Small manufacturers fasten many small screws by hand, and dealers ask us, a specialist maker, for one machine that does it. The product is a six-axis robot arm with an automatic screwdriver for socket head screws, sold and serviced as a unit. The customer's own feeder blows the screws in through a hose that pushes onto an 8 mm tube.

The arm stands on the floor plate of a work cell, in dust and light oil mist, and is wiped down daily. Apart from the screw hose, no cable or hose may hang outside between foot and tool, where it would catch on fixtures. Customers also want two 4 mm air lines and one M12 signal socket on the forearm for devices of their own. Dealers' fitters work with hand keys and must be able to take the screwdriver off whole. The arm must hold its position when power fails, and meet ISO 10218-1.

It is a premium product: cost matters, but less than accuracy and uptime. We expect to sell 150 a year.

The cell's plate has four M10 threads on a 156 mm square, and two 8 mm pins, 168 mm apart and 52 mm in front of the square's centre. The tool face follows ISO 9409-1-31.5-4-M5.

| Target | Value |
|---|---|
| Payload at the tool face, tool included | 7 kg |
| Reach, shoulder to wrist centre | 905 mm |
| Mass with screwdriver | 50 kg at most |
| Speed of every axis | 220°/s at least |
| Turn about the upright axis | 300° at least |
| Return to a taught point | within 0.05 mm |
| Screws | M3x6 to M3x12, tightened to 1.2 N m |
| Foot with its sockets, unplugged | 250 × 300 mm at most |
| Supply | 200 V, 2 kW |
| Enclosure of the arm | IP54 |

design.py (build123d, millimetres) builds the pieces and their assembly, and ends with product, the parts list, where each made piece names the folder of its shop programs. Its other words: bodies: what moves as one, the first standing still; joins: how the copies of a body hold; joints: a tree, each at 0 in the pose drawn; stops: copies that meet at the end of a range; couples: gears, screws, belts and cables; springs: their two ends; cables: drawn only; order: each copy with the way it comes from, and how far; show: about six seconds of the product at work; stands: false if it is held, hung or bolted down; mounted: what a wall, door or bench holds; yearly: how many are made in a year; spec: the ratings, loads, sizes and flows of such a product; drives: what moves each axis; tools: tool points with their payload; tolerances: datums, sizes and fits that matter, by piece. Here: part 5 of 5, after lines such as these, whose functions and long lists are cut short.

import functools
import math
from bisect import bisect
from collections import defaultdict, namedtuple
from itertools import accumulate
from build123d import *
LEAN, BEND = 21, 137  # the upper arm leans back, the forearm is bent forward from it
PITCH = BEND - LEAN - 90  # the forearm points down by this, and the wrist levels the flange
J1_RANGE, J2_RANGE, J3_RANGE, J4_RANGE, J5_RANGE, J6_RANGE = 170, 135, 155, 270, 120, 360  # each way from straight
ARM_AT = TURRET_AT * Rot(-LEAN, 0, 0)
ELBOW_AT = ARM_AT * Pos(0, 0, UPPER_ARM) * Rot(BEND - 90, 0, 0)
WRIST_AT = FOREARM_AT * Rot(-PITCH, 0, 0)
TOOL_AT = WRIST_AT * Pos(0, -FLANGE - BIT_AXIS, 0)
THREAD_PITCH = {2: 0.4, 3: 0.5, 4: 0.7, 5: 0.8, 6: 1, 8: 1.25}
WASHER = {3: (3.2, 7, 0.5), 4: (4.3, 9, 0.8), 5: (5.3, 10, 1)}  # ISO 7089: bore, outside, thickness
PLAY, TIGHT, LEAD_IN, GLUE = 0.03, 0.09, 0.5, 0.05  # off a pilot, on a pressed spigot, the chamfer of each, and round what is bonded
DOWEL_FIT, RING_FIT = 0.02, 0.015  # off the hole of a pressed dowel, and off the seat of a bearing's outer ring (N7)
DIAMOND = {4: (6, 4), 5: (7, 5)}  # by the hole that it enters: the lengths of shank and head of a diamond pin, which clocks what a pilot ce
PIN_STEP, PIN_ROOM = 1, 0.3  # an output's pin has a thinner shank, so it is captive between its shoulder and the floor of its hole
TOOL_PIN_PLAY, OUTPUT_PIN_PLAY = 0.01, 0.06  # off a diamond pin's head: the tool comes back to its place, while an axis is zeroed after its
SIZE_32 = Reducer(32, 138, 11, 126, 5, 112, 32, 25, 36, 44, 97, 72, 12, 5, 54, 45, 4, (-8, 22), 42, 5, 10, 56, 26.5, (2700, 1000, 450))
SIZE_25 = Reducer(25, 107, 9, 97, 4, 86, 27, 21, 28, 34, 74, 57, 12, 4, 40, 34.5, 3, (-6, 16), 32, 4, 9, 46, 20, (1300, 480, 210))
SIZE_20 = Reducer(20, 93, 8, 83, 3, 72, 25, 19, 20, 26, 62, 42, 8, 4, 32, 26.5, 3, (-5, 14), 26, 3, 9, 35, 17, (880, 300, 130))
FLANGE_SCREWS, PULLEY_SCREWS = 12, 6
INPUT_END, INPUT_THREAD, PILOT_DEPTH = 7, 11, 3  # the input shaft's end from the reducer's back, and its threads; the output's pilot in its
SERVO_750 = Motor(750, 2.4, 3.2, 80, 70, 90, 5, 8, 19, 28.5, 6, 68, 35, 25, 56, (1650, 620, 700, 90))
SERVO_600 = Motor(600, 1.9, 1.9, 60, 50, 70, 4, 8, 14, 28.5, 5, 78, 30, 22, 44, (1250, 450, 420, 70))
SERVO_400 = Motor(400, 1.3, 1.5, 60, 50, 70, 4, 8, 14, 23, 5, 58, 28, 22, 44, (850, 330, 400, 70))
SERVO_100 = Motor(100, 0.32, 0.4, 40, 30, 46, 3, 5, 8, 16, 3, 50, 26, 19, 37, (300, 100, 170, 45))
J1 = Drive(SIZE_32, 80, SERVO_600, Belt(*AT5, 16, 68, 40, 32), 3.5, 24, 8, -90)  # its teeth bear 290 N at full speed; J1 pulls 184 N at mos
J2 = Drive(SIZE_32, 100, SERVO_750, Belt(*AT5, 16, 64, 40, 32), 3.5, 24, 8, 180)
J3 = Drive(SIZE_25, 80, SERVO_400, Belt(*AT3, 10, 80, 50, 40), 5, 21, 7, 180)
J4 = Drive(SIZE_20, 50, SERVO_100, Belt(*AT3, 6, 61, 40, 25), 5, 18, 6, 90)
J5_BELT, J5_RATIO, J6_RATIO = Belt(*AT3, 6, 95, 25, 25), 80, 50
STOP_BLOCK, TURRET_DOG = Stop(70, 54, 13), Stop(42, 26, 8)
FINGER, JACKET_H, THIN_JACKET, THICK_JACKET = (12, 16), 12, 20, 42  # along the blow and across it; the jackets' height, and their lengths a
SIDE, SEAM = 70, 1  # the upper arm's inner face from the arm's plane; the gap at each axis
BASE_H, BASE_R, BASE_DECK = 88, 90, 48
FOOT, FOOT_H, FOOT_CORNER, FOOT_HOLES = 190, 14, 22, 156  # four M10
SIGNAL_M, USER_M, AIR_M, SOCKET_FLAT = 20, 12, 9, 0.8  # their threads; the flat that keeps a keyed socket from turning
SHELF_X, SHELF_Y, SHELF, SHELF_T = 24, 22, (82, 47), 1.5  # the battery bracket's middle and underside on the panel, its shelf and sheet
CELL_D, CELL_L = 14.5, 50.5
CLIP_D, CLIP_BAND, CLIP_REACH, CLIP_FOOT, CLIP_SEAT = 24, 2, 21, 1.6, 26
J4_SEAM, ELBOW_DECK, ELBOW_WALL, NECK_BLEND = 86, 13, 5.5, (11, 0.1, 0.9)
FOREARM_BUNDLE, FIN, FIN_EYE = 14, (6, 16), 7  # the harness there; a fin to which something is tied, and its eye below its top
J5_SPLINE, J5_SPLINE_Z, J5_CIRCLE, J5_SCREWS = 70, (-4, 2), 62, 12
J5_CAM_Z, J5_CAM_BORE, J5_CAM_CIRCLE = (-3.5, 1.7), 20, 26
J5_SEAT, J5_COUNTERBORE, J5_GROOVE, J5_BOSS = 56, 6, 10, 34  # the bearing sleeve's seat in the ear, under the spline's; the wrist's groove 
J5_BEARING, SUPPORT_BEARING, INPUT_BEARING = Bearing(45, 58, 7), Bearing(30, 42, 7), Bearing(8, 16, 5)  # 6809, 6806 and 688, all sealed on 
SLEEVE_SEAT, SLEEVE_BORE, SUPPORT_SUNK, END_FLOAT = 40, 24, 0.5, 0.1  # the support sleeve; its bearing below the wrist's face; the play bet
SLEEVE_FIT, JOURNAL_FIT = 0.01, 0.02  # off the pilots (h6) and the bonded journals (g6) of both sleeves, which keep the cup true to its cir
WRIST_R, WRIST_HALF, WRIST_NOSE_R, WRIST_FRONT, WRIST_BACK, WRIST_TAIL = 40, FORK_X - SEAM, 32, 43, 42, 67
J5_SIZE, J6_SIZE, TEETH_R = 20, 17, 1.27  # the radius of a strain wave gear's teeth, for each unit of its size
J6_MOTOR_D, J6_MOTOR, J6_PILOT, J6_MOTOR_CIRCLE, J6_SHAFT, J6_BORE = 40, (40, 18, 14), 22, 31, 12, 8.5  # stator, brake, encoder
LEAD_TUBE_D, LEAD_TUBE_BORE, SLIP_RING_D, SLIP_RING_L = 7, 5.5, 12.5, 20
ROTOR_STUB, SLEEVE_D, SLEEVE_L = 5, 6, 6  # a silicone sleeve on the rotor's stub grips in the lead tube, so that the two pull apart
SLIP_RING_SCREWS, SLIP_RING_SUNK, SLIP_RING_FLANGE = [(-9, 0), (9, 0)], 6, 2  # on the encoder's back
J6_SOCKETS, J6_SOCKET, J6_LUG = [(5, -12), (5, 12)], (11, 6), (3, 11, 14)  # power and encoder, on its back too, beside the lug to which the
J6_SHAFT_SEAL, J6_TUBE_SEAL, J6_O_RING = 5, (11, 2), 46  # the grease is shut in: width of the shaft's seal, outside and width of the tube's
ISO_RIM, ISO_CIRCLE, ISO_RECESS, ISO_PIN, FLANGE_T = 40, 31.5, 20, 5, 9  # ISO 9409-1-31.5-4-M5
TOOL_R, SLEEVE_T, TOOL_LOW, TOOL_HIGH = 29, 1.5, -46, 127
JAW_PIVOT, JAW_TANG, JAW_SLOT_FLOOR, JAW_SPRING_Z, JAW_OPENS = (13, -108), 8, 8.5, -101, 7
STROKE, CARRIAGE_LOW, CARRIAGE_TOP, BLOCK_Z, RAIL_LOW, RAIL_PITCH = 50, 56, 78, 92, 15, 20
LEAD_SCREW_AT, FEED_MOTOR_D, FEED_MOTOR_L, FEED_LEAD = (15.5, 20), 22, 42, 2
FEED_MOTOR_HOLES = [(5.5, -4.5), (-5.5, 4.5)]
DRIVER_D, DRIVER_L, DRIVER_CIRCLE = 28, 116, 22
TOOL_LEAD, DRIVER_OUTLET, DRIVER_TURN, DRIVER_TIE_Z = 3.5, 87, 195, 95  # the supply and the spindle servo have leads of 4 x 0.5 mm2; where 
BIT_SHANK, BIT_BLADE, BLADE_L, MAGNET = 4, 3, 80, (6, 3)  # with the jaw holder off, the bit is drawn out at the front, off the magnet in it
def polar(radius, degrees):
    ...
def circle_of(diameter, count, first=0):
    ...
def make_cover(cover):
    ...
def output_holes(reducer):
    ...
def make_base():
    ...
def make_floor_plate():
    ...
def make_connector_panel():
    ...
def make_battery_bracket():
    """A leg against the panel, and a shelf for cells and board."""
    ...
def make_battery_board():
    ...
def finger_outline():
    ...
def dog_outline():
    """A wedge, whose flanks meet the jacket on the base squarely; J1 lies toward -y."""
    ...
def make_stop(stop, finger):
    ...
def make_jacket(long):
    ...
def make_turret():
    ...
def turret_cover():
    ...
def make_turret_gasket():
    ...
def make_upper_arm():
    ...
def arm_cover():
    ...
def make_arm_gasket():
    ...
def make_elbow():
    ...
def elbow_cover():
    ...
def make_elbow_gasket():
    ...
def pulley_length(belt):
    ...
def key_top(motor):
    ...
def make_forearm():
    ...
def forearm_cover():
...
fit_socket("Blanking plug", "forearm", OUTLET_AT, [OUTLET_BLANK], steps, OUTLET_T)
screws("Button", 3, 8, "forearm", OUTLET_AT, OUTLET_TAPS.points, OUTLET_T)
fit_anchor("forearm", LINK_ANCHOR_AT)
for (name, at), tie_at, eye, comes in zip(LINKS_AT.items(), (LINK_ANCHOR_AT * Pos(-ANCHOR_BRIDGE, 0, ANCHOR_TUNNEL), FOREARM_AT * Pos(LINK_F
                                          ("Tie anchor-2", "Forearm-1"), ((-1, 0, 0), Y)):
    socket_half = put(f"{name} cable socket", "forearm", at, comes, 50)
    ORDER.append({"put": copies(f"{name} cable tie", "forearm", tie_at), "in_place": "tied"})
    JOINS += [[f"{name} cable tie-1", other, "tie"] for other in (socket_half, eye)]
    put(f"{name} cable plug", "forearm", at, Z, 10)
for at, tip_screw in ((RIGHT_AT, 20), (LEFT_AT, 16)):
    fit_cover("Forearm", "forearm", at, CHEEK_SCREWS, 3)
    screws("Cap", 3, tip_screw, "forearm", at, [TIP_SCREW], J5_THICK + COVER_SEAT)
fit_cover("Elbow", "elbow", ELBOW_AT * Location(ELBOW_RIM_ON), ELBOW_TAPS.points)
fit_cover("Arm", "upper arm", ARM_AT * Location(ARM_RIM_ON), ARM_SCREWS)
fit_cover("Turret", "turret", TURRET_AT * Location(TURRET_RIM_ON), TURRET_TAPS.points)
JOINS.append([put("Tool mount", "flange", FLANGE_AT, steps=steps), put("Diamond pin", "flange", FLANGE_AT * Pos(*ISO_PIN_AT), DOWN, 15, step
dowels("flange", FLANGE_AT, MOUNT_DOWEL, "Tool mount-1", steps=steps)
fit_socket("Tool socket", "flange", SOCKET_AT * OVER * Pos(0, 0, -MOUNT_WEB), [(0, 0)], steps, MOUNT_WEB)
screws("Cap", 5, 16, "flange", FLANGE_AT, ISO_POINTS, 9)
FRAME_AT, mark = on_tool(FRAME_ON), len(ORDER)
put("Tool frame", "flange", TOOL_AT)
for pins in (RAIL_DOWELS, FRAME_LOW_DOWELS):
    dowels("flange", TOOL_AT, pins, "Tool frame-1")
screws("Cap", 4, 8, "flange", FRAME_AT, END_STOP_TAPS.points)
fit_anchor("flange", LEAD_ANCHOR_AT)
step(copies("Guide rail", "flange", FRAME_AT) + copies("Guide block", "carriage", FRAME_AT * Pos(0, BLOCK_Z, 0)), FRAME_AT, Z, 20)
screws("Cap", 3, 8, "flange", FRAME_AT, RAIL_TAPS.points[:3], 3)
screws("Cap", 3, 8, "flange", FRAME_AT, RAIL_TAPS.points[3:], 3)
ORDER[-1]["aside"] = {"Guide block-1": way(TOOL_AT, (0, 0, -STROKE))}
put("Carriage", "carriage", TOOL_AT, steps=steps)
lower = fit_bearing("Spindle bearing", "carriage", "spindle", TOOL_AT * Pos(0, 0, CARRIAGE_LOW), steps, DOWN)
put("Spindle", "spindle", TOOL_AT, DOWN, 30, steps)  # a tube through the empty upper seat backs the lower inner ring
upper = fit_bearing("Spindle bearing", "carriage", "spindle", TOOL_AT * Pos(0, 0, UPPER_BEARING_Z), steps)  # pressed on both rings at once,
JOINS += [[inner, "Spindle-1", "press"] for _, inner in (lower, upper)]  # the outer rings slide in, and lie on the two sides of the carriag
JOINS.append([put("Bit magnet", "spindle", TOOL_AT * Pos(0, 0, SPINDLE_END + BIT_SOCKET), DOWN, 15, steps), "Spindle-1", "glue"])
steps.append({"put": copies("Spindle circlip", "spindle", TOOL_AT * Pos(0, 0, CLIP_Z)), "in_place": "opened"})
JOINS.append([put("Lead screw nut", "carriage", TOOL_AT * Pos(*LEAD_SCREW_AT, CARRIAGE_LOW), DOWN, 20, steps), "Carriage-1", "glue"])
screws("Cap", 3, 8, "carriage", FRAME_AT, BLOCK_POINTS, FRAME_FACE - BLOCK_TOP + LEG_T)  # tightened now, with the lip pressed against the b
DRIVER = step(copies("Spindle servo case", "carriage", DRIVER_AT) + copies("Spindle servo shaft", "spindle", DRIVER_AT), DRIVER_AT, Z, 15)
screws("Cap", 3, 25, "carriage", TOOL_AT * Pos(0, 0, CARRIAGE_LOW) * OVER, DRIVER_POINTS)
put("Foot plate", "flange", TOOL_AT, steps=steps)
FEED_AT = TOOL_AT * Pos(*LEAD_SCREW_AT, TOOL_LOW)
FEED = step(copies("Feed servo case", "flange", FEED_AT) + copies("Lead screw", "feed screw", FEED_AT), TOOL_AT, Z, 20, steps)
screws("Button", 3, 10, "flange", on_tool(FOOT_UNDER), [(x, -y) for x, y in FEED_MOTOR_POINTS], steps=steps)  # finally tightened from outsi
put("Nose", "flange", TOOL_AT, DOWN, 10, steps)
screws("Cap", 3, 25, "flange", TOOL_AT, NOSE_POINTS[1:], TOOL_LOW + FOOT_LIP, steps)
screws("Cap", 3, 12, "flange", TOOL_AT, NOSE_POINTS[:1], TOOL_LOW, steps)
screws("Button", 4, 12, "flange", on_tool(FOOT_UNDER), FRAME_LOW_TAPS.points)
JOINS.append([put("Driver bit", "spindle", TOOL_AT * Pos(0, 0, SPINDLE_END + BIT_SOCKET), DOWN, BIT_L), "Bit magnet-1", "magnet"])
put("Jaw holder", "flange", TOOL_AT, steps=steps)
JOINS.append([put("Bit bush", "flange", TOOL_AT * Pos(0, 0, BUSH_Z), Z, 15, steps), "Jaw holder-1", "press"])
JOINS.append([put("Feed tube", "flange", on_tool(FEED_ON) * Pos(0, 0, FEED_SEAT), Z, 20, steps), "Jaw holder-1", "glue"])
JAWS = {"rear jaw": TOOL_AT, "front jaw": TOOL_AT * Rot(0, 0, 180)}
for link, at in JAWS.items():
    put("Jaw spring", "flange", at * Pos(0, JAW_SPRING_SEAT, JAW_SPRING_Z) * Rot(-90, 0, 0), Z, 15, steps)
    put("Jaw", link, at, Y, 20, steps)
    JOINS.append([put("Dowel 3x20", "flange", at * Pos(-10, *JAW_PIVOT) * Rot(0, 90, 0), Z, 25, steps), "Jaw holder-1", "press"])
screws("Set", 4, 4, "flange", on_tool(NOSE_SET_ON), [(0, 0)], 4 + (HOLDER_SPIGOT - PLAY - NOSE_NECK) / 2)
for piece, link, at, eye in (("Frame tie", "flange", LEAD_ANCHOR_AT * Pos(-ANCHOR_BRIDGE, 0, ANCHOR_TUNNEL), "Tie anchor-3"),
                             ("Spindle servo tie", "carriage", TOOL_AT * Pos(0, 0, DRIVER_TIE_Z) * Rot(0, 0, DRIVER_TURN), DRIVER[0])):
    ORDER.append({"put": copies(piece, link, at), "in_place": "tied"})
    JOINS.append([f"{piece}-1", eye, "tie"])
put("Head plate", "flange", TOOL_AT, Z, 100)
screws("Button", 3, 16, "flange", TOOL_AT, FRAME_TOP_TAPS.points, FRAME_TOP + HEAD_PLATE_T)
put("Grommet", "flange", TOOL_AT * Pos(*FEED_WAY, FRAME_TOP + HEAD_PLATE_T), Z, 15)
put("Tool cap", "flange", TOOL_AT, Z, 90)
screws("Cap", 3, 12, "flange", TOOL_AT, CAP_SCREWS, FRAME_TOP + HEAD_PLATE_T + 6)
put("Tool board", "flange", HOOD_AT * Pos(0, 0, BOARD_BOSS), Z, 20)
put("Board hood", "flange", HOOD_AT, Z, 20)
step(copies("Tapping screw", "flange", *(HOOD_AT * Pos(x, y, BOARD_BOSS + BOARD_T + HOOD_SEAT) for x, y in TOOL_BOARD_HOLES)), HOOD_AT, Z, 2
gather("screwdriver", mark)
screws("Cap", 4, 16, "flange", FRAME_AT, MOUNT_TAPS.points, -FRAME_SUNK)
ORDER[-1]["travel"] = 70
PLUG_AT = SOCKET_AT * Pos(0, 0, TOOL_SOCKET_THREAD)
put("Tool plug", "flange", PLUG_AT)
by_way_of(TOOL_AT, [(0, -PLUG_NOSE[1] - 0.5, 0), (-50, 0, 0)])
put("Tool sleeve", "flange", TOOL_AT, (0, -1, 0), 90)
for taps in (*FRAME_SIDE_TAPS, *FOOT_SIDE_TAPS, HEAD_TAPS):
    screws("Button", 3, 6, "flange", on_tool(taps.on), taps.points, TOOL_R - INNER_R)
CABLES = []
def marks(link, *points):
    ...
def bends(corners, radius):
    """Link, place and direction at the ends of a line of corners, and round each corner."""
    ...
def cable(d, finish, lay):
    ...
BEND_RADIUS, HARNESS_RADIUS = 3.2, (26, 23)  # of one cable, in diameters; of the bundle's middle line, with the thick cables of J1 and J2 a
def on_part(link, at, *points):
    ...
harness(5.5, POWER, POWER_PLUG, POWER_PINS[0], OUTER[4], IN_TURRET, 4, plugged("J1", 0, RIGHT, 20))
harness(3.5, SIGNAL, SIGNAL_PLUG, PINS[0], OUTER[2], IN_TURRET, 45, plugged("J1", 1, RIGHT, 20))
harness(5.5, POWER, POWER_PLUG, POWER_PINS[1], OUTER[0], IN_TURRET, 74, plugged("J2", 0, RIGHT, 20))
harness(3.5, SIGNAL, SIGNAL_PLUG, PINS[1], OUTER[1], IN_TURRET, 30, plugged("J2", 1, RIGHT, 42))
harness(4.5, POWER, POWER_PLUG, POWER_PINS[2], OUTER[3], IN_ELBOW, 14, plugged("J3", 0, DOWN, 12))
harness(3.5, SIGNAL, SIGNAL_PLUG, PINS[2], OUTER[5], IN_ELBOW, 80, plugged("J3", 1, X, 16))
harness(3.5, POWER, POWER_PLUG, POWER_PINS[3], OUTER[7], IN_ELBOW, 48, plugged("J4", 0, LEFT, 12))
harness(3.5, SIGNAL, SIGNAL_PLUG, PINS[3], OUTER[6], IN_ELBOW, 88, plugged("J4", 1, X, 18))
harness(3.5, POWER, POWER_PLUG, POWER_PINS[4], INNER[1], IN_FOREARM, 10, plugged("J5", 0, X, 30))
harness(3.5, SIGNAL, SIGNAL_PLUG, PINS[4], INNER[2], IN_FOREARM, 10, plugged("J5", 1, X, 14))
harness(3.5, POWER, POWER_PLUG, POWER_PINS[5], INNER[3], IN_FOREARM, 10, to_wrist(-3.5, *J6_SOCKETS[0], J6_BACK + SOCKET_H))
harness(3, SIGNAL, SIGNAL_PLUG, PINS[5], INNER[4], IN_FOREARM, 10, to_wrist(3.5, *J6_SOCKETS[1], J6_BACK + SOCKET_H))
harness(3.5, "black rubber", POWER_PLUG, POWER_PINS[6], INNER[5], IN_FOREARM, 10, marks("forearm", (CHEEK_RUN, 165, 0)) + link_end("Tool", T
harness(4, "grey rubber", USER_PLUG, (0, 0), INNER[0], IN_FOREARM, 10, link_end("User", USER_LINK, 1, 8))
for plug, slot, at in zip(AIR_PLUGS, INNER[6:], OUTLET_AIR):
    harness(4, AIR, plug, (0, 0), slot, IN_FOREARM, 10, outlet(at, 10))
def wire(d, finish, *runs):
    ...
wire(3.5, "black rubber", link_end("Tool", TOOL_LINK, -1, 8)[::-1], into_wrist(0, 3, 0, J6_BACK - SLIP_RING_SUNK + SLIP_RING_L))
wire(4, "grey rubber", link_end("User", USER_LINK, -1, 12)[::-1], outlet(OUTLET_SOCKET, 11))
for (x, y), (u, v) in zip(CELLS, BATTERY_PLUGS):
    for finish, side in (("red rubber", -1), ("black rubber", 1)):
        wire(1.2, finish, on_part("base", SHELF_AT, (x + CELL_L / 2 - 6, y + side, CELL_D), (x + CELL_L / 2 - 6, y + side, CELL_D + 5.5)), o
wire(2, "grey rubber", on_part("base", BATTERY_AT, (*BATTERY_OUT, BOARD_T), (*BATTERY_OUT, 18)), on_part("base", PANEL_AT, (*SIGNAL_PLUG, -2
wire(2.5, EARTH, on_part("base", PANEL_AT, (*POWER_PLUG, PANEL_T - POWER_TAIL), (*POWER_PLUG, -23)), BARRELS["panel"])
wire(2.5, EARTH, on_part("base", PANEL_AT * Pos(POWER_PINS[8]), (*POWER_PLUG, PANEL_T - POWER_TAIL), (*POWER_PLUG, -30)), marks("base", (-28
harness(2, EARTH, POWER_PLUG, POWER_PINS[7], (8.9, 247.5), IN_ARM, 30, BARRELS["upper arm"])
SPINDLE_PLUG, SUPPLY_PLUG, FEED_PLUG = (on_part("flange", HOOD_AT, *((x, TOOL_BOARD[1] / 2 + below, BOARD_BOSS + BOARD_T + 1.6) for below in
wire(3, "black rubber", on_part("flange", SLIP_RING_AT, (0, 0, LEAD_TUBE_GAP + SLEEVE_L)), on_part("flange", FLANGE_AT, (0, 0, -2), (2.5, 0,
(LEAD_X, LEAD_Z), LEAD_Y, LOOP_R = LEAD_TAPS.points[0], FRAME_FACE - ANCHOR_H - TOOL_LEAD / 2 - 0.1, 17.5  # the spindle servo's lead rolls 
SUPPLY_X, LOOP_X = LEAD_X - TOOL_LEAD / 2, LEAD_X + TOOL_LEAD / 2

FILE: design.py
wire(TOOL_LEAD, "black rubber", on_part("flange", PLUG_AT, (PLUG_LEG, 0, PLUG_KNEE), (PLUG_LEG + 10, 0, PLUG_KNEE)), marks("flange", (SUPPLY_X - 2, LEAD_Y + 3, -34), (SUPPLY_X - 2, LEAD_Y + 3, 20), (SUPPLY_X, LEAD_Y, 45), (SUPPLY_X, LEAD_Y, 88), (*CABLE_WAY, 104), (*CABLE_WAY, 123)), SUPPLY_PLUG[::-1])
wire(2, "grey rubber", FEED_PLUG, marks("flange", (*FEED_WAY, 124), (*FEED_WAY, 30), (FEED_WAY[0], 27, 10), (FEED_WAY[0], 27, TOOL_LOW + FEED_MOTOR_L)))
ON_DRIVER, LOOP_Z = polar((DRIVER_D + TOOL_LEAD) / 2, DRIVER_TURN), LEAD_Z - 5
LOOP = [(link, (TOOL_AT * Pos(LOOP_X, LEAD_Y - LOOP_R + along, LOOP_Z - down)).position, Vector(way(TOOL_AT, (0, -down / LOOP_R, -along / LOOP_R))))
        for link, (along, down) in zip(("flange", "flange", "carriage"), (polar(LOOP_R, angle) for angle in (0, 90, 180)))]
cable(TOOL_LEAD, "grey rubber", bends([*SPINDLE_PLUG, *marks("flange", (LOOP_X, 21, 124), (LOOP_X, 21, 100), (LOOP_X, LEAD_Y, 76)), LOOP[0][:2]], BEND_RADIUS * TOOL_LEAD)[:-1] + LOOP
      + bends([LOOP[-1][:2], *marks("carriage", (LOOP_X, LEAD_Y - 2 * LOOP_R, CARRIAGE_TOP), (*ON_DRIVER, DRIVER_TIE_Z - 4), (*ON_DRIVER, CARRIAGE_TOP + DRIVER_OUTLET))], BEND_RADIUS * TOOL_LEAD)[1:])


def placed(piece, shape):
    return [at * shape for at in PLACES[piece]]


if __name__ == "__main__":
    assembly = Compound(children=[
        PLACES["Turret"][0] * make_turret(),  # Turret-1
        PLACES["J1 reducer housing"][0] * make_reducer_housing(J1.reducer),  # J1 reducer housing-1
        PLACES["J1 reducer output"][0] * make_reducer_output(J1.reducer),  # J1 reducer output-1
        PLACES["J1 reducer wave generator"][0] * make_reducer_input(J1.reducer),  # J1 reducer wave generator-1
        PLACES["J1 reducer oil seal"][0] * make_lip_seal(J1.reducer.output, J1.reducer.output + 6, 4),  # J1 reducer oil seal-1
        *placed("O-ring size 32", make_o_ring(SIZE_32.body + 2, 1.5)),  # O-ring size 32
        PLACES["J1 motor bracket"][0] * make_motor_bracket(J1),  # J1 motor bracket-1
        PLACES["Servo 600 W stator"][0] * make_motor_stator(SERVO_600),  # Servo 600 W stator-1
        PLACES["Servo 600 W rotor"][0] * make_motor_rotor(SERVO_600),  # Servo 600 W rotor-1
        PLACES["Servo 600 W brake"][0] * make_motor_brake(SERVO_600),  # Servo 600 W brake-1
        PLACES["Servo 600 W encoder"][0] * make_motor_encoder(SERVO_600),  # Servo 600 W encoder-1
        PLACES["J1 motor pulley"][0] * make_motor_pulley(J1.belt, J1.motor),  # J1 motor pulley-1
        *placed("Reducer pulley size 32", make_reducer_pulley(J1)),  # Reducer pulley size 32
        PLACES["J1 belt"][0] * make_belt(J1.belt),  # J1 belt-1
        *placed("Cable tube size 32", make_cable_tube(SIZE_32)),  # Cable tube size 32
        *placed("Tie anchor", make_tie_anchor()),  # Tie anchor
        PLACES["J2 reducer housing"][0] * make_reducer_housing(J2.reducer),  # J2 reducer housing-1
        PLACES["J2 reducer output"][0] * make_reducer_output(J2.reducer),  # J2 reducer output-1
        PLACES["J2 reducer wave generator"][0] * make_reducer_input(J2.reducer),  # J2 reducer wave generator-1
        PLACES["J2 reducer oil seal"][0] * make_lip_seal(J2.reducer.output, J2.reducer.output + 6, 4),  # J2 reducer oil seal-1
        PLACES["J2 motor bracket"][0] * make_motor_bracket(J2),  # J2 motor bracket-1
        PLACES["Servo 750 W stator"][0] * make_motor_stator(SERVO_750),  # Servo 750 W stator-1
        PLACES["Servo 750 W rotor"][0] * make_motor_rotor(SERVO_750),  # Servo 750 W rotor-1
        PLACES["Servo 750 W brake"][0] * make_motor_brake(SERVO_750),  # Servo 750 W brake-1
        PLACES["Servo 750 W encoder"][0] * make_motor_encoder(SERVO_750),  # Servo 750 W encoder-1
        PLACES["J2 motor pulley"][0] * make_motor_pulley(J2.belt, J2.motor),  # J2 motor pulley-1
        PLACES["J2 belt"][0] * make_belt(J2.belt),  # J2 belt-1
        PLACES["Turret dog"][0] * make_stop(TURRET_DOG, dog_outline()),  # Turret dog-1
        PLACES["Base"][0] * make_base(),  # Base-1
        *placed("Stop block", make_stop(STOP_BLOCK, finger_outline())),  # Stop block
        *placed("Thin stop jacket", make_jacket(THIN_JACKET)),  # Thin stop jacket
        PLACES["Thick stop jacket"][0] * make_jacket(THICK_JACKET),  # Thick stop jacket-1
        PLACES["Connector panel"][0] * make_connector_panel(),  # Connector panel-1
        *placed("Nut M4", make_nut(4)),  # Nut M4
        *placed("Ring terminal", make_ring_terminal()),  # Ring terminal
        PLACES["Power socket"][0] * make_power_socket(),  # Power socket-1
        PLACES["Signal socket"][0] * make_panel_socket(SIGNAL_M, 24, 18, 14),  # Signal socket-1
        PLACES["Signal socket nut"][0] * make_ring_nut(SIGNAL_M),  # Signal socket nut-1
        *placed("User socket", make_panel_socket(USER_M, 15, 13, 11)),  # User socket
        *placed("User socket nut", make_panel_nut(USER_M, 14)),  # User socket nut
        *placed("Air fitting", make_air_fitting()),  # Air fitting
        *placed("Air fitting nut", make_panel_nut(AIR_M, 11)),  # Air fitting nut
        PLACES["Battery bracket"][0] * make_battery_bracket(),  # Battery bracket-1
        *placed("Nut M3", make_nut(3)),  # Nut M3
        *placed("Board spacer", make_ring(3.2, 6, 3)),  # Board spacer
        PLACES["Battery board"][0] * make_battery_board(),  # Battery board-1
        *placed("Backup cell", make_cell()),  # Backup cell
        *placed("Cable tie", make_cable_tie(CELL_D, CELL_D / 2 + SHELF_T, 2.5)),  # Cable tie
        PLACES["Upper arm"][0] * make_upper_arm(),  # Upper arm-1
        PLACES["Elbow"][0] * make_elbow(),  # Elbow-1
        PLACES["J4 reducer housing"][0] * make_reducer_housing(J4.reducer),  # J4 reducer housing-1
        PLACES["J4 reducer output"][0] * make_reducer_output(J4.reducer),  # J4 reducer output-1
        PLACES["J4 reducer wave generator"][0] * make_reducer_input(J4.reducer),  # J4 reducer wave generator-1
        PLACES["J4 reducer oil seal"][0] * make_lip_seal(J4.reducer.output, J4.reducer.output + 6, 4),  # J4 reducer oil seal-1

        PLACES["O-ring size 20"][0] * make_o_ring(SIZE_20.body + 2, 1.5),  # O-ring size 20-1
        PLACES["Reducer pulley size 20"][0] * make_reducer_pulley(J4),  # Reducer pulley size 20-1
        PLACES["J4 motor bracket"][0] * make_motor_bracket(J4),  # J4 motor bracket-1
        PLACES["J3 reducer housing"][0] * make_reducer_housing(J3.reducer),  # J3 reducer housing-1
        PLACES["J3 reducer output"][0] * make_reducer_output(J3.reducer),  # J3 reducer output-1
        PLACES["J3 reducer wave generator"][0] * make_reducer_input(J3.reducer),  # J3 reducer wave generator-1
        PLACES["J3 reducer oil seal"][0] * make_lip_seal(J3.reducer.output, J3.reducer.output + 6, 4),  # J3 reducer oil seal-1
        PLACES["O-ring size 25"][0] * make_o_ring(SIZE_25.body + 2, 1.5),  # O-ring size 25-1
        PLACES["Reducer pulley size 25"][0] * make_reducer_pulley(J3),  # Reducer pulley size 25-1
        PLACES["J3 motor bracket"][0] * make_motor_bracket(J3),  # J3 motor bracket-1
        PLACES["Servo 400 W stator"][0] * make_motor_stator(SERVO_400),  # Servo 400 W stator-1
        PLACES["Servo 400 W rotor"][0] * make_motor_rotor(SERVO_400),  # Servo 400 W rotor-1
        PLACES["Servo 400 W brake"][0] * make_motor_brake(SERVO_400),  # Servo 400 W brake-1
        PLACES["Servo 400 W encoder"][0] * make_motor_encoder(SERVO_400),  # Servo 400 W encoder-1
        PLACES["J3 motor pulley"][0] * make_motor_pulley(J3.belt, J3.motor),  # J3 motor pulley-1
        PLACES["J3 belt"][0] * make_belt(J3.belt),  # J3 belt-1
        PLACES["Cable tube size 25"][0] * make_cable_tube(SIZE_25),  # Cable tube size 25-1
        *placed("Servo 100 W stator", make_motor_stator(SERVO_100)),  # Servo 100 W stator
        *placed("Servo 100 W rotor", make_motor_rotor(SERVO_100)),  # Servo 100 W rotor
        *placed("Servo 100 W brake", make_motor_brake(SERVO_100)),  # Servo 100 W brake
        *placed("Servo 100 W encoder", make_motor_encoder(SERVO_100)),  # Servo 100 W encoder
        PLACES["J4 nut plate"][0] * make_nut_plate(),  # J4 nut plate-1
        PLACES["J4 motor pulley"][0] * make_motor_pulley(J4.belt, J4.motor),  # J4 motor pulley-1
        PLACES["J4 belt"][0] * make_belt(J4.belt),  # J4 belt-1
        PLACES["Cable tube size 20"][0] * make_cable_tube(SIZE_20),  # Cable tube size 20-1
        PLACES["Harness post"][0] * make_harness_post(),  # Harness post-1
        PLACES["Forearm"][0] * make_forearm(),  # Forearm-1
        PLACES["Root cap"][0] * make_root_cap(),  # Root cap-1
        PLACES["Wrist body"][0] * make_wrist_body(),  # Wrist body-1
        PLACES["Wrist cover"][0] * make_cover(wrist_cover()),  # Wrist cover-1
        PLACES["J5 circular spline"][0] * make_j5_circular_spline(),  # J5 circular spline-1
        PLACES["J5 flexspline"][0] * make_j5_flexspline(),  # J5 flexspline-1
        PLACES["J5 wave generator"][0] * make_j5_wave_generator(),  # J5 wave generator-1
        PLACES["J5 bearing sleeve"][0] * make_bearing_sleeve(),  # J5 bearing sleeve-1
        PLACES["J5 bearing outer ring"][0] * make_outer_ring(J5_BEARING),  # J5 bearing outer ring-1
        PLACES["J5 bearing inner ring"][0] * make_inner_ring(J5_BEARING),  # J5 bearing inner ring-1
        PLACES["J5 input shaft"][0] * make_input_shaft(),  # J5 input shaft-1
        PLACES["J5 input cap"][0] * make_input_cap(),  # J5 input cap-1
        *placed("J5 input bearing outer ring", make_ring(10.7, INPUT_BEARING.outside, INPUT_BEARING.width)),  # J5 input bearing outer ring
        *placed("J5 input bearing inner ring", make_ring(INPUT_BEARING.bore, 10.6, INPUT_BEARING.width)),  # J5 input bearing inner ring
        PLACES["J5 key"][0] * make_key(J5_INPUT.key, J5_KEY_L),  # J5 key-1
        PLACES["Support bearing outer ring"][0] * make_outer_ring(SUPPORT_BEARING),  # Support bearing outer ring-1
        PLACES["Support bearing inner ring"][0] * make_inner_ring(SUPPORT_BEARING),  # Support bearing inner ring-1
        PLACES["Support sleeve"][0] * make_support_sleeve(),  # Support sleeve-1
        PLACES["J5 reducer pulley"][0] * make_motor_pulley(J5_BELT, J5_INPUT, flange=0),  # J5 reducer pulley-1
        PLACES["J5 motor pulley"][0] * make_motor_pulley(J5_BELT, SERVO_100),  # J5 motor pulley-1
        PLACES["J5 motor plate"][0] * make_j5_motor_plate(),  # J5 motor plate-1
        PLACES["J5 belt"][0] * make_belt(J5_BELT),  # J5 belt-1
        PLACES["J6 servo stator"][0] * make_j6_stator(),  # J6 servo stator-1
        PLACES["J6 servo rotor"][0] * make_j6_rotor(),  # J6 servo rotor-1
        PLACES["J6 servo brake"][0] * make_j6_brake(),  # J6 servo brake-1
        PLACES["J6 servo encoder"][0] * make_j6_encoder(),  # J6 servo encoder-1
        PLACES["J6 motor adapter"][0] * make_j6_adapter(),  # J6 motor adapter-1
        PLACES["J6 shaft seal"][0] * make_lip_seal(J6_SHAFT - 0.2, J6_PILOT + 0.15, J6_SHAFT_SEAL),  # J6 shaft seal-1
        PLACES["O-ring of J6"][0] * make_o_ring(J6_O_RING, 1.5),  # O-ring of J6-1
        PLACES["J6 reducer housing"][0] * make_j6_reducer_housing(),  # J6 reducer housing-1
        PLACES["J6 reducer output"][0] * make_j6_reducer_output(),  # J6 reducer output-1
        PLACES["J6 reducer wave generator"][0] * make_j6_reducer_input(),  # J6 reducer wave generator-1
        PLACES["J6 reducer tube seal"][0] * make_lip_seal(LEAD_TUBE_D, *J6_TUBE_SEAL),  # J6 reducer tube seal-1
        PLACES["Tool flange"][0] * make_tool_flange(),  # Tool flange-1
        PLACES["Lead tube"][0] * make_lead_tube(),  # Lead tube-1
        PLACES["Slip ring sleeve"][0] * make_ring(ROTOR_STUB - 0.1, SLEEVE_D + 0.1, SLEEVE_L),  # Slip ring sleeve-1
        PLACES["Slip ring stator"][0] * make_slip_ring_stator(),  # Slip ring stator-1
        PLACES["Slip ring rotor"][0] * make_slip_ring_rotor(),  # Slip ring rotor-1
        *placed("Harness clip", make_harness_clip()),  # Harness clip
        PLACES["Turret harness tie"][0] * make_cable_tie(CLIP_D, TIE_BELOW, 3.6),  # Turret harness tie-1
        PLACES["Elbow harness tie"][0] * make_cable_tie(POST_BUNDLE, POST_BUNDLE / 2 + POST_T, 3.6),  # Elbow harness tie-1
        PLACES["Forearm harness tie"][0] * make_cable_tie(FOREARM_BUNDLE, FOREARM_BUNDLE / 2 + FIN_TIE, 3.6),  # Forearm harness tie-1
        PLACES["Wrist harness tie"][0] * make_cable_tie(J6_LUG[1], J6_LUG[0] + 2, 2.5),  # Wrist harness tie-1
        PLACES["Floor plate"][0] * make_floor_plate(),  # Floor plate-1
        PLACES["Outlet plate"][0] * make_outlet_plate(),  # Outlet plate-1
        PLACES["Blanking plug"][0] * make_blanking_plug(),  # Blanking plug-1
        PLACES["Blanking plug nut"][0] * make_panel_nut(USER_M, 14),  # Blanking plug nut-1
        PLACES["Tool cable socket"][0] * make_inline_socket(TOOL_LINK),  # Tool cable socket-1
        PLACES["Tool cable plug"][0] * make_inline_plug(TOOL_LINK),  # Tool cable plug-1
        PLACES["Tool cable tie"][0] * make_square_tie(ANCHOR_W, ANCHOR_H - ANCHOR_TUNNEL + TOOL_LINK.socket[0], 3.6),  # Tool cable tie-1
        PLACES["User cable socket"][0] * make_inline_socket(USER_LINK),  # User cable socket-1
        PLACES["User cable plug"][0] * make_inline_plug(USER_LINK),  # User cable plug-1
        PLACES["User cable tie"][0] * make_square_tie(USER_LINK.socket[1], FIN_TIE + USER_LINK.socket[0], 3.6),  # User cable tie-1
        *placed("Forearm gasket", make_forearm_gasket()),  # Forearm gasket
        *placed("Forearm cover", make_cover(forearm_cover())),  # Forearm cover
        PLACES["Elbow gasket"][0] * make_elbow_gasket(),  # Elbow gasket-1
        PLACES["Elbow cover"][0] * make_cover(elbow_cover()),  # Elbow cover-1
        PLACES["Arm gasket"][0] * make_arm_gasket(),  # Arm gasket-1
        PLACES["Arm cover"][0] * make_cover(arm_cover()),  # Arm cover-1
        PLACES["Turret gasket"][0] * make_turret_gasket(),  # Turret gasket-1
        PLACES["Turret cover"][0] * make_cover(turret_cover()),  # Turret cover-1
        PLACES["Tool mount"][0] * make_tool_mount(),  # Tool mount-1
        PLACES["Diamond pin"][0] * make_diamond_pin(ISO_PIN, TOOL_PIN_PLAY, 0),  # Diamond pin-1
        *placed("Diamond pin 5", make_diamond_pin(5)),  # Diamond pin 5
        *placed("Diamond pin 4", make_diamond_pin(4)),  # Diamond pin 4
        PLACES["Tool socket"][0] * make_tool_socket(),  # Tool socket-1
        PLACES["Tool socket nut"][0] * make_ring_nut(TOOL_SOCKET_M),  # Tool socket nut-1
        PLACES["Tool plug"][0] * make_tool_plug(),  # Tool plug-1
        PLACES["Frame tie"][0] * make_square_tie(ANCHOR_W, ANCHOR_H - ANCHOR_TUNNEL + TOOL_LEAD, 3.6),  # Frame tie-1
        PLACES["Spindle servo tie"][0] * make_round_tie(DRIVER_D, TOOL_LEAD, 3.6),  # Spindle servo tie-1
        PLACES["Tool frame"][0] * make_tool_frame(),  # Tool frame-1
        PLACES["Guide rail"][0] * make_rail(),  # Guide rail-1
        PLACES["Guide block"][0] * make_rail_block(),  # Guide block-1
        PLACES["Carriage"][0] * make_carriage(),  # Carriage-1
        *placed("Spindle bearing outer ring", make_ring(10.7, SPINDLE_BEARING, BEARING_W)),  # Spindle bearing outer ring
        *placed("Spindle bearing inner ring", make_ring(SPINDLE_D, 10.6, BEARING_W)),  # Spindle bearing inner ring
        PLACES["Spindle"][0] * make_spindle(),  # Spindle-1
        PLACES["Bit magnet"][0] * make_magnet(),  # Bit magnet-1
        PLACES["Spindle circlip"][0] * make_circlip(),  # Spindle circlip-1
        PLACES["Lead screw nut"][0] * make_lead_nut(),  # Lead screw nut-1
        PLACES["Spindle servo case"][0] * make_driver_case(),  # Spindle servo case-1
        PLACES["Spindle servo shaft"][0] * make_driver_shaft(),  # Spindle servo shaft-1
        PLACES["Driver bit"][0] * make_bit(),  # Driver bit-1
        PLACES["Foot plate"][0] * make_foot_plate(),  # Foot plate-1
        PLACES["Feed servo case"][0] * make_feed_motor(),  # Feed servo case-1
        PLACES["Lead screw"][0] * make_lead_screw(),  # Lead screw-1
        PLACES["Nose"][0] * make_nose(),  # Nose-1
        PLACES["Bit bush"][0] * make_ring(BIT_BLADE + PLAY, BUSH_D + 0.03, BUSH_L),  # Bit bush-1
        PLACES["Jaw holder"][0] * make_jaw_holder(),  # Jaw holder-1
        PLACES["Feed tube"][0] * make_feed_tube(),  # Feed tube-1
        *placed("Jaw spring", make_jaw_spring()),  # Jaw spring
        *placed("Jaw", make_jaw()),  # Jaw
        PLACES["Head plate"][0] * make_head_plate(),  # Head plate-1
        PLACES["Grommet"][0] * make_grommet(),  # Grommet-1
        PLACES["Tool sleeve"][0] * make_tool_sleeve(),  # Tool sleeve-1
        PLACES["Tool cap"][0] * make_tool_cap(),  # Tool cap-1
        PLACES["Tool board"][0] * make_tool_board(),  # Tool board-1
        PLACES["Board hood"][0] * make_board_hood(),  # Board hood-1
        *placed("Tapping screw", make_tapping_screw()),  # Tapping screw
        *placed("Button screw M3x6 with thread lock", make_button_screw(3, 6)),  # Button screw M3x6 with thread lock
        *placed("Button screw M3x8 with thread lock", make_button_screw(3, 8)),  # Button screw M3x8 with thread lock
        *placed("Button screw M3x10 with thread lock", make_button_screw(3, 10)),  # Button screw M3x10 with thread lock
        *placed("Button screw M3x16 with thread lock", make_button_screw(3, 16)),  # Button screw M3x16 with thread lock
        *placed("Button screw M4x8 with thread lock", make_button_screw(4, 8)),  # Button screw M4x8 with thread lock
        *placed("Button screw M4x10 with thread lock", make_button_screw(4, 10)),  # Button screw M4x10 with thread lock
        *placed("Button screw M4x12 with thread lock", make_button_screw(4, 12)),  # Button screw M4x12 with thread lock
        *placed("Cap screw M2x6 with thread lock", make_cap_screw(2, 6)),  # Cap screw M2x6 with thread lock
        *placed("Cap screw M3x8 with thread lock", make_cap_screw(3, 8)),  # Cap screw M3x8 with thread lock
        *placed("Cap screw M3x10 with thread lock", make_cap_screw(3, 10)),  # Cap screw M3x10 with thread lock
        *placed("Cap screw M3x12 with thread lock", make_cap_screw(3, 12)),  # Cap screw M3x12 with thread lock
        *placed("Cap screw M3x14 with thread lock", make_cap_screw(3, 14)),  # Cap screw M3x14 with thread lock
        *placed("Cap screw M3x16 with thread lock", make_cap_screw(3, 16)),  # Cap screw M3x16 with thread lock
        *placed("Cap screw M3x20 with thread lock", make_cap_screw(3, 20)),  # Cap screw M3x20 with thread lock
        *placed("Cap screw M3x25 with thread lock", make_cap_screw(3, 25)),  # Cap screw M3x25 with thread lock
        *placed("Cap screw M3x30 with thread lock", make_cap_screw(3, 30)),  # Cap screw M3x30 with thread lock
        *placed("Cap screw M3x35 with thread lock", make_cap_screw(3, 35)),  # Cap screw M3x35 with thread lock
        PLACES["Cap screw M4x8 with thread lock"][0] * make_cap_screw(4, 8),  # Cap screw M4x8 with thread lock-1
        *placed("Cap screw M4x12 with thread lock", make_cap_screw(4, 12)),  # Cap screw M4x12 with thread lock

        *placed("Cap screw M4x16 with thread lock", make_cap_screw(4, 16)),  # Cap screw M4x16 with thread lock
        *placed("Cap screw M4x25 with thread lock", make_cap_screw(4, 25)),  # Cap screw M4x25 with thread lock
        *placed("Cap screw M4x35 with thread lock", make_cap_screw(4, 35)),  # Cap screw M4x35 with thread lock
        *placed("Cap screw M5x10 with thread lock", make_cap_screw(5, 10)),  # Cap screw M5x10 with thread lock
        *placed("Cap screw M5x16 with thread lock", make_cap_screw(5, 16)),  # Cap screw M5x16 with thread lock
        *placed("Cap screw M5x20 with thread lock", make_cap_screw(5, 20)),  # Cap screw M5x20 with thread lock
        *placed("Cap screw M5x40 with thread lock", make_cap_screw(5, 40)),  # Cap screw M5x40 with thread lock
        *placed("Cap screw M6x16 with thread lock", make_cap_screw(6, 16)),  # Cap screw M6x16 with thread lock
        *placed("Dowel 3x10", make_pin(3, 10)),  # Dowel 3x10
        PLACES["Dowel 3x16"][0] * make_pin(3, 16),  # Dowel 3x16-1
        *placed("Dowel 3x20", make_pin(3, 20)),  # Dowel 3x20
        *placed("Dowel 4x12", make_pin(4, 12)),  # Dowel 4x12
        *placed("Dowel 5x16", make_pin(5, 16)),  # Dowel 5x16
        *placed("Set screw M3x4 with thread lock", make_set_screw(3, 4)),  # Set screw M3x4 with thread lock
        PLACES["Set screw M4x4 with thread lock"][0] * make_set_screw(4, 4),  # Set screw M4x4 with thread lock-1
        *placed("Set screw M6x6 with thread lock", make_set_screw(6, 6)),  # Set screw M6x6 with thread lock
        *placed("Set screw M8x6 with thread lock", make_set_screw(8, 6)),  # Set screw M8x6 with thread lock
        *placed("Washer M3", make_ring(*WASHER[3])),  # Washer M3
        *placed("Washer M4", make_ring(*WASHER[4])),  # Washer M4
        *placed("Washer M5", make_ring(*WASHER[5])),  # Washer M5
    ])


# ================================================================ the product
def made(name, material, finish, **more):
    return {name: {"folder": name.lower().replace(" ", "_"), "material": material, "finish": finish, **more}}


def bought(name, sold_as, material, finish, grams, **more):
    return {name: {"bought": sold_as, "material": material, "finish": finish, "grams": grams, **more}}


def thread(m, start, end, male=False, pitch=None):
    return {"male": male, "d": m, "pitch": pitch or THREAD_PITCH[m], "from": list(start), "to": list(end)}


def threads(m, points, z0, z1):
    return [thread(m, (x, y, z0), (x, y, z1)) for x, y in points]


def socket(name, sold_as, finish, grams, d, tail, material="nickel-plated brass", pitch=1):
    return (bought(name, sold_as, material, finish, grams, threads=[thread(d, (0, 0, 0), (0, 0, -tail), True, pitch)])
            | bought(f"{name} nut", f"panel nut M{d}x{pitch}", "nickel-plated brass", "nickel", round(d / 5 - 0.9, 1), threads=[thread(d, (0, 0, 0), (0, 0, 3), pitch=pitch)]))


def pulley(name, belt, motor, flanges="two flanges"):
    rim, middle = pitch_radius(belt, belt.small) - belt.land, pulley_length(belt) / 2
    return bought(name, f"timing pulley {belt.form}, {belt.pitch} mm pitch, {belt.small} teeth, bore {motor.shaft}, keyway, {flanges}", "aluminium", "aluminium", round(rim * rim * middle / 70),
                  threads=[thread(3, (rim, 0, middle), (key_top(motor), 0, middle))])


def belt_of(name, belt):
    return bought(name, f"timing belt {belt.form}, {belt.pitch} mm pitch, {belt.width} wide, {belt.teeth * belt.pitch} long, steel cords", "TPU", "black rubber", round(belt.teeth * belt.pitch * belt.width / 450), flexible=True)


WHITE, BLACK = "#e9ece2 paint", "black anodised"
CAST, PLATE = "aluminium A356", "aluminium 6061-T6"  # the castings leave the foundry solution-treated and aged (T6), and are milled in that state
PIECES = {}
for name in ("Base", "Turret", "Upper arm", "Elbow", "Forearm", "Wrist body"):
    PIECES |= made(name, CAST, WHITE)
for name in ("Turret", "Arm", "Elbow", "Forearm"):
    PIECES |= made(f"{name} cover", "PC-ABS", WHITE) | made(f"{name} gasket", "foam", "dark grey rubber")  # closed-cell EPDM
for name in ("Floor plate", "Connector panel", "Battery bracket", "Harness post"):
    PIECES |= made(name, "steel DC01", "zinc steel")
for name in ("Tool mount", "Foot plate", "Nose", "J6 motor adapter"):
    PIECES |= made(name, PLATE, BLACK)
for name in ("Tool frame", "Head plate", "Carriage", "J1 motor bracket", "J2 motor bracket", "J3 motor bracket", "J4 motor bracket", "J5 input cap"):
    PIECES |= made(name, PLATE, "aluminium")
PIECES |= (made("Wrist cover", "PA12", WHITE) | made("Root cap", PLATE, WHITE) | made("Outlet plate", "steel DC01", WHITE)
           | made("Stop block", "steel C45", "blackened steel") | made("Turret dog", "alloy steel 42CrMo4", "blackened steel")
           | made("Thin stop jacket", "rubber NBR", "#b8862c rubber") | made("Thick stop jacket", "rubber NBR", "#b8862c rubber")  # 90 Shore A
           | made("J4 nut plate", "mild steel S235", "zinc steel") | made("J5 motor plate", "mild steel S235", "zinc steel") | made("Support sleeve", "alloy steel 42CrMo4", "bright steel") | made("Tool flange", "alloy steel 42CrMo4", "blackened steel")
           | made("J5 bearing sleeve", "alloy steel 42CrMo4", "bright steel") | made("J5 input shaft", "steel C45", "bright steel")
           | made("Lead tube", "stainless steel 420", "stainless steel") | made("Feed tube", "stainless steel 304", "stainless steel") | made("Jaw spring", "spring steel", "steel")
           | made("Tool sleeve", "aluminium 5052-H32", "#e4e4f0 paint") | made("Tool cap", "resin", "#4fb394 plastic") | made("Board hood", "PA12", "light grey plastic")
           | made("Jaw holder", "steel C45", "nickel") | made("Jaw", "tool steel O1", "bright steel") | made("Spindle", "alloy steel 42CrMo4", "bright steel")
           | made("Battery board", "FR4", "green") | made("Tool board", "FR4", "green"))

TILTING = {32: 580, 25: 258, 20: 187}  # the moment that a hollow unit's bearing allows; J1 meets 433 N m at most, and J4 140
for axis, drive in (("J1", J1), ("J2", J2), ("J3", J3), ("J4", J4)):
    r, end = drive.reducer, -drive.reducer.depth - INPUT_END
    unit = f"strain wave reducer, high-torque hollow unit {r.size}, {drive.ratio} to 1, bore {r.bore}, with crossed roller bearing for {TILTING[r.size]} N m"
    PIECES |= (bought(f"{axis} reducer housing", unit, "alloy steel", "grey steel", r.grams[0], threads=threads(r.foot_m, foot_points(r), -r.depth, 8.5 - r.depth))
               | bought(f"{axis} reducer output", unit, "bearing steel", "bright steel", r.grams[1], threads=threads(r.out_m, output_holes(r), r.rise, r.rise - 12))
               | bought(f"{axis} reducer wave generator", unit, "alloy steel", "bright steel", r.grams[2], threads=threads(r.in_m, circle_of(r.in_circle, PULLEY_SCREWS), end, end + INPUT_THREAD))
               | bought(f"{axis} reducer oil seal", unit, "rubber NBR", "black rubber", round(r.output / 12))
               | pulley(f"{axis} motor pulley", drive.belt, drive.motor) | belt_of(f"{axis} belt", drive.belt)
               | made(f"Reducer pulley size {r.size}", PLATE, "aluminium") | made(f"Cable tube size {r.size}", "acetal (POM)", "white plastic")
               | {f"O-ring size {r.size}": {"bought": f"ORING {r.body + 2}x1.5"}})
for motor in (SERVO_750, SERVO_600, SERVO_400, SERVO_100):
    unit = f"AC servo motor {motor.watts} W 200 V, {motor.torque} N m, 6000 rpm, with 24 V brake {motor.brake_torque} N m and 23-bit absolute encoder"
    for part, finish, grams in zip(("stator", "rotor", "brake", "encoder"), ("black paint", "bright steel", "dark grey paint", "#a02020 plastic"), motor.grams):
        PIECES |= bought(f"Servo {motor.watts} W {part}", unit, "PBT-GF30" if part == "encoder" else "steel", finish, grams)

J5_GEAR = f"strain wave reducer, flat cup component set {J5_SIZE}, {J5_SPLINE} x 14, {J5_RATIO} to 1, 24 N m rated and 51 peak"
J6_GEARS = f"strain wave reducer, flat unit {J6_SIZE}, {J6_RATIO} to 1, 11 N m rated and 23 peak, with crossed roller bearing and a lip seal in its bore"
J6_SOLD = "hollow-shaft AC servo motor 100 W 200 V, 0.25 N m, 6000 rpm, with 24 V brake 0.3 N m and 23-bit absolute encoder"
SPINDLE_SOLD = "brushless servo motor 24 V 50 W with driver, encoder, torque sensor and planetary gearbox 16 to 1"
FEED_SOLD, RAIL_SOLD = "brushless servo motor 24 V 12 W with driver, encoder and lead screw 5 x 2", "profile rail and carriage miniature 9, standard, 95 long, 1.86 kN"
SLIP_RING_SOLD, SUPPORT_SOLD = "capsule slip ring 12.5 mm with flange, 12 circuits of 2 A", "thin section bearing 6806-2RS, sealed, 30 x 42 x 7"
J5_BEARING_SOLD = "thin section bearing 6809-2RS, sealed, 45 x 58 x 7"
TOOL_LINK_SOLD, USER_LINK_SOLD = "wire-to-wire connector, 3 mm pitch, 2 x 2 contacts of 8.5 A, keyed and latched", "wire-to-wire connector, 2 mm pitch, 2 x 4 contacts of 3 A, keyed and latched"
PUSH_PULL_SOLD = "push-pull connector, size 0, keyed, 4 crimp contacts of 7 A"
PIECES |= (bought("J5 circular spline", J5_GEAR, "alloy steel", "grey steel", 75) | bought("J5 flexspline", J5_GEAR, "alloy steel", "bright steel", 15)
           | bought("J5 wave generator", J5_GEAR, "alloy steel", "bright steel", 45, threads=threads(3, J5_CAM_POINTS, *J5_CAM_Z))
           | bought("J5 bearing outer ring", J5_BEARING_SOLD, "bearing steel", "bright steel", 22) | bought("J5 bearing inner ring", J5_BEARING_SOLD, "bearing steel", "bright steel", 18)
           | bought("J5 key", "parallel key DIN6885 A 2 x 2 x 8, steel C45", "steel C45", "bright steel", 0.24)
           | pulley("J5 motor pulley", J5_BELT, SERVO_100) | pulley("J5 reducer pulley", J5_BELT, J5_INPUT, "no flanges") | belt_of("J5 belt", J5_BELT)
           | bought("J6 reducer housing", J6_GEARS, "alloy steel", "blackened steel", 290) | bought("J6 reducer wave generator", J6_GEARS, "alloy steel", "bright steel", 65)
           | bought("J6 reducer output", J6_GEARS, "bearing steel", "blackened steel", 125, threads=threads(3, FLANGE_POINTS, J6_RISE, J6_RISE - 8))
           | bought("J6 reducer tube seal", J6_GEARS, "rubber FKM", "black rubber", 0.2) | bought("J6 shaft seal", "rotary shaft seal 12 x 22 x 5, FKM", "rubber FKM", "black rubber", 2)
           | bought("J6 servo stator", J6_SOLD, "steel", "black paint", 220, threads=threads(3, J6_MOTOR_POINTS, 0, -6)) | bought("J6 servo rotor", J6_SOLD, "steel", "bright steel", 80)
           | bought("J6 servo brake", J6_SOLD, "steel", "dark grey paint", 120) | bought("J6 servo encoder", J6_SOLD, "PBT-GF30", "#a02020 plastic", 24, threads=threads(2, SLIP_RING_SCREWS, -J6_MOTOR[2], 6 - J6_MOTOR[2]))
           | bought("Slip ring stator", SLIP_RING_SOLD, "PBT-GF30", "black plastic", 5) | bought("Slip ring rotor", SLIP_RING_SOLD, "brass", "gold", 4)
           | bought("Slip ring sleeve", "silicone tube 5 x 6, cut 6 long", "silicone", "white rubber", 0.1)
           | bought("Tool cable socket", TOOL_LINK_SOLD + ", socket", "PA6", "black plastic", 1.5) | bought("Tool cable plug", TOOL_LINK_SOLD + ", plug", "PA6", "black plastic", 1)
           | bought("User cable socket", USER_LINK_SOLD + ", socket", "PA6", "black plastic", 1.2) | bought("User cable plug", USER_LINK_SOLD + ", plug", "PA6", "black plastic", 0.8)
           | socket("Tool socket", PUSH_PULL_SOLD + ", panel socket", "nickel", 6, TOOL_SOCKET_M, TOOL_SOCKET_THREAD, pitch=0.6) | bought("Tool plug", PUSH_PULL_SOLD + ", elbow plug", "nickel-plated brass", "nickel", 14)
           | bought("Support bearing outer ring", SUPPORT_SOLD, "bearing steel", "bright steel", 14) | bought("Support bearing inner ring", SUPPORT_SOLD, "bearing steel", "bright steel", 11)
           | bought("Power socket", "circular box receptacle MIL-DTL-5015, shell 32, insert 32-7, keyed: 7 contacts of 23 A and 28 of 13 A, 250 V", "aluminium", "dark grey paint", 110)
           | socket("Signal socket", "circular panel connector, keyed, 19 contacts, 50 V 2 A, M20 collar", "nickel", 35, SIGNAL_M, 14) | socket("User socket", "M12 panel connector, 8 pins, 2 A", "black plastic", 14, USER_M, 11)
           | socket("Air fitting", "bulkhead push-in fitting for 4 mm tube", "dark grey plastic", 6, AIR_M, 10, pitch=0.75) | socket("Blanking plug", "blanking plug M12", "white plastic", 2, USER_M, 6, "PA6")
           | bought("Backup cell", "lithium cell ER14505 3.6 V 2.4 Ah with leads and plug", "steel", "blue plastic", 18) | bought("Cable tie", "cable tie 2.5 x 100", "PA6", "white plastic", 0.3, flexible=True)
           | bought("Harness clip", "harness loop clamp for a 24 mm bundle, cushioned, M5 eye", "steel", "black rubber", 9)
           | bought("Turret harness tie", "cable tie 3.6 x 140", "PA6", "black plastic", 0.6, flexible=True) | bought("Forearm harness tie", "cable tie 3.6 x 100", "PA6", "black plastic", 0.4, flexible=True)
           | bought("Elbow harness tie", "cable tie 3.6 x 140", "PA6", "black plastic", 0.6, flexible=True) | bought("Wrist harness tie", "cable tie 2.5 x 100", "PA6", "black plastic", 0.3, flexible=True)
           | bought("Tie anchor", "cable tie anchor 19 x 9.5, M4 eye", "PA6", "white plastic", 0.4) | bought("Ring terminal", "crimp ring terminal M4, right-angled, tinned", "copper", "zinc steel", 0.6)
           | bought("Board spacer", "aluminium round spacer M3 x 3, plain, outside 6", "aluminium", "aluminium", 0.2)
           | bought("Guide rail", RAIL_SOLD, "bearing steel", "ground steel", 36)
           | bought("Guide block", RAIL_SOLD, "bearing steel", "ground steel", 16, threads=threads(3, [(x, z - BLOCK_Z) for x, z in BLOCK_POINTS], 10, 10 - BLOCK_THREAD))
           | bought("Spindle servo case", SPINDLE_SOLD, "steel", "dark grey paint", 290, threads=threads(3, DRIVER_POINTS, 0, 5)) | bought("Spindle servo shaft", SPINDLE_SOLD, "steel", "bright steel", 45)
           | bought("Feed servo case", FEED_SOLD, "steel", "black paint", 70, threads=threads(3, FEED_MOTOR_HOLES, 0, 6)) | bought("Lead screw", FEED_SOLD, "stainless steel 303", "bright steel", 28)
           | bought("Lead screw nut", FEED_SOLD, "phosphor bronze", "bronze", 4) | bought("Spindle circlip", "shaft circlip DIN 471 8 x 0.8, groove 7.6 x 0.9", "spring steel", "blackened steel", 0.2, flexible=True)
           | bought("Driver bit", "screwdriver bit, 6.35 mm hexagon shank, 3 mm blade, 2.5 mm hexagon tip, 125 long", "hardened tool steel", "dark steel", 13)
           | bought("Grommet", "grommet for a 5 mm hole, bore 3", "rubber EPDM", "black rubber", 0.2)
           | bought("Bit bush", "sintered bronze bush 3 x 6 x 6", "sintered bronze", "bronze", 1))
PIECES |= bought("Diamond pin", "diamond locating pin, head 5 g6 x 5, shank 5 m6 x 7", "hardened tool steel", "ground steel", 1.5)
for d, (shank, head) in DIAMOND.items():
    PIECES |= bought(f"Diamond pin {d}", f"diamond locating pin with shoulder, head {d - OUTPUT_PIN_PLAY:g} h6 x {head}, shank {d - PIN_STEP} m6 x {shank}", "hardened tool steel", "ground steel",
                     round((d - PIN_STEP) ** 2 * (shank + head) / 160, 1))
for name, length in (("Tool cable tie", 100), ("User cable tie", 100), ("Frame tie", 100), ("Spindle servo tie", 140)):
    PIECES |= bought(name, f"cable tie 3.6 x {length}", "PA6", "black plastic", round(length / 240, 1), flexible=True)
PIECES |= {name: {"bought": sold_as} for name, sold_as in {"Nut M3": "ISO4032 M3", "Nut M4": "ISO4032 M4", "Tapping screw": "TAPPING 2.2x9.5", "Bit magnet": "MAGNET 6x3", "O-ring of J6": f"ORING {J6_O_RING}x1.5",
                                                           "Spindle bearing outer ring": "BEARING 688", "Spindle bearing inner ring": "BEARING 688",
                                                           "J5 input bearing outer ring": "BEARING 688", "J5 input bearing inner ring": "BEARING 688"}.items()}
SCREWS = {"Cap": ("ISO4762", "blackened steel"), "Button": ("ISO7380", "zinc steel"), "Set": ("ISO4026", "blackened steel")}  # all are ordered with their nylon patch; no liquid lock is used
for name in PLACES:
    if " screw M" in name:
        standard, finish = SCREWS[name.split()[0]]
        PIECES[name] = {"bought": f"{standard} {name.split()[2]}", "finish": finish}
    elif name.split()[0] in ("Dowel", "Washer"):
        PIECES[name] = {"bought": name.replace("Dowel", "ISO2338").replace("Washer", "ISO7089")}


def hinge(name, on, link, at, axis, span=None, **more):
    return {"name": name, "type": "hinge", "on": on, "moves": link, "at": point(at), "axis": way(at, axis), **({"range": span} if span else {}), **more}


# The controller keeps these ranges; J1, J2 and J3 also meet a hard stop just past each end.
AXES = [hinge("J1", "base", "turret", Pos(0, 0, BASE_H), Z, [-J1_RANGE, J1_RANGE]),
        hinge("J2", "turret", "upper arm", ARM_AT * Pos(-SIDE, 0, 0), X, [LEAN - J2_RANGE, LEAN + J2_RANGE]),
        hinge("J3", "upper arm", "elbow", ELBOW_AT * Pos(-SIDE, 0, 0), X, [-BEND - J3_RANGE, J3_RANGE - BEND]),
        hinge("J4", "elbow", "forearm", ELBOW_AT * Pos(0, -J4_SEAM, 0), (0, -1, 0), [-J4_RANGE, J4_RANGE]),
        hinge("J5", "forearm", "wrist", WRIST_AT, X, [PITCH - J5_RANGE, PITCH + J5_RANGE]),
        hinge("J6", "wrist", "flange", J6_GEAR, Z, [-J6_RANGE, J6_RANGE])]
JOINTS, COUPLES = list(AXES), []
for joint, ratio, belt in zip(AXES, (J1.ratio, -J2.ratio, J3.ratio, -J4.ratio, -J5_RATIO), (J1.belt, J2.belt, J3.belt, J4.belt, J5_BELT)):
    axis, mesh = joint["name"], MESH[joint["name"]]
    JOINTS += [{"name": f"{axis} {part}", "type": "hinge", "on": mesh["link"], "moves": f"{axis} {part}", "at": point(at), "axis": joint["axis"]} for part, at in (("input", mesh["input"]), ("rotor", mesh["face"]))]
    COUPLES += [{"follows": f"{axis} input", "drive": axis, "ratio": ratio, "between": [mesh["unit"][2], mesh["unit"][1]], "unit": True},
                {"follows": f"{axis} rotor", "drive": f"{axis} input", "between": [mesh["small"], mesh["large"]], "belt": f"{axis} belt-1"}]

JOINTS += [hinge("J6 rotor", "wrist", "J6 rotor", J6_FACE, Z),
           {"name": "feed", "type": "slide", "on": "flange", "moves": "carriage", "at": point(FRAME_AT, (0, BLOCK_Z, 5)), "axis": way(TOOL_AT, DOWN), "range": [0, STROKE]},
           hinge("feed screw", "flange", "feed screw", FEED_AT * Pos(0, 0, FEED_MOTOR_L), Z), hinge("spindle", "carriage", "spindle", TOOL_AT * Pos(0, 0, CARRIAGE_LOW + 8), DOWN),
           *(hinge(link, "flange", link, at * Pos(0, *JAW_PIVOT), X, [0, JAW_OPENS]) for link, at in JAWS.items())]  # the head of the screw opens them, and no screw is drawn
COUPLES += [{"follows": "J6 rotor", "drive": "J6", "ratio": -J6_RATIO, "between": [J6_UNIT[2], J6_UNIT[1]], "unit": True},
            {"follows": "feed screw", "drive": "feed", "ratio": 360 / FEED_LEAD, "between": ["Lead screw-1", "Lead screw nut-1"], "unit": True}]

# Rated and peak torques, and degrees a second: within both the reducer's rating and what the motor gives through the gearing at 65%.
RATINGS = {"J1": (118, 304, 285), "J2": (178, 433, 252), "J3": (82, 178, 303), "J4": (16.6, 49, 379), "J5": (16.6, 43, 379), "J6": (7, 23, 606)}
DRIVES = [{"joint": axis, "by": MESH[axis]["motor"] if axis in MESH else J6_SERVO, "rated": rated, "peak": peak, "speed": speed, "brake": True} for axis, (rated, peak, speed) in RATINGS.items()]
DRIVES += [{"joint": "feed", "by": FEED, "rated": 30, "peak": 80, "speed": 100}, {"joint": "spindle", "by": DRIVER, "rated": 0.7, "peak": 1.5, "speed": 3600}]


def held_to(size, *points):
    return {"features": [{"at": list(at), "size": size} for at in points]}


# The fits that keep the J5 cup true are drawn at the middle of their bands.
TOLERANCES = {"J5 bearing sleeve": held_to("js6", ((J5_SEAT - SLEEVE_FIT) / 2, 0, -J5_COUNTERBORE - 2), (J5_JOURNAL / 2, 0, J5_SHOULDER - 2)),
              "Support sleeve": held_to("js6", ((SLEEVE_SEAT - SLEEVE_FIT) / 2, 0, -2), (SLEEVE_JOURNAL / 2, 0, SLEEVE_SHOULDER - 2)),
              "Wrist body": held_to("JS7", (WRIST_HALF - J5_GROOVE / 2, (J5_BEARING.outside - RING_FIT) / 2, 0))}

product = {
    "name": "Six-axis industrial robot arm with automatic screwdriver",
    "yearly": 150,
    "pieces": PIECES,
    "bodies": {"base": BODIES["base"], **BODIES},
    "joins": JOINS,
    "joints": JOINTS,
    "couples": COUPLES,
    "drives": DRIVES,
    "tools": [{"on": "Tool flange-1", "at": point(FLANGE_AT), "payload_kg": 7}],
    "stops": [{"joint": "feed", "at": 0, "between": ["Carriage-1", "Head plate-1"]}, {"joint": "feed", "at": STROKE, "between": ["Guide block-1", "Cap screw M4x8 with thread lock-1"]},
              *({"joint": link, "at": 0, "between": [f"Jaw-{k}", "Jaw holder-1"]} for k, link in enumerate(JAWS, 1))],
    "springs": [{"copy": f"Jaw spring-{k}", "from": ["flange", point(at, (0, JAW_SPRING_SEAT, JAW_SPRING_Z))], "to": [link, point(at, (0, JAW_TAIL, JAW_SPRING_Z))]} for k, (link, at) in enumerate(JAWS.items(), 1)],
    "tolerances": TOLERANCES,
    "cables": CABLES,
    "order": ORDER,
    "show": [{"move": {"J1": 50, "J2": 40, "J3": -35, "J5": -5}, "seconds": 1.2},
             {"move": {"feed": STROKE, "spindle": 1440, "rear jaw": JAW_OPENS, "front jaw": JAW_OPENS}, "seconds": 1},
             {"move": {"feed": 0, "rear jaw": 0, "front jaw": 0}, "seconds": 0.5},
             {"move": {"J1": -60, "J2": 15, "J3": -45, "J4": 45, "J5": 35, "J6": 45}, "seconds": 1.5},
             {"move": {"feed": STROKE, "spindle": 2880, "rear jaw": JAW_OPENS, "front jaw": JAW_OPENS}, "seconds": 1},
             {"move": {"feed": 0, "rear jaw": 0, "front jaw": 0}, "seconds": 0.5},
             {"move": {"J1": 0, "J2": 0, "J3": 0, "J4": 0, "J5": 0, "J6": 0}, "seconds": 1.2}],
    "stands": False,
    "mounted": ["Base-1"],
    "spec": {"grams": 42000, "volts": 200, "watts": 2000,
             "mates": [["Tool flange-1", f"PCD {ISO_CIRCLE}"], ["Base-1", f"holes {FOOT_HOLES}"]]},
}
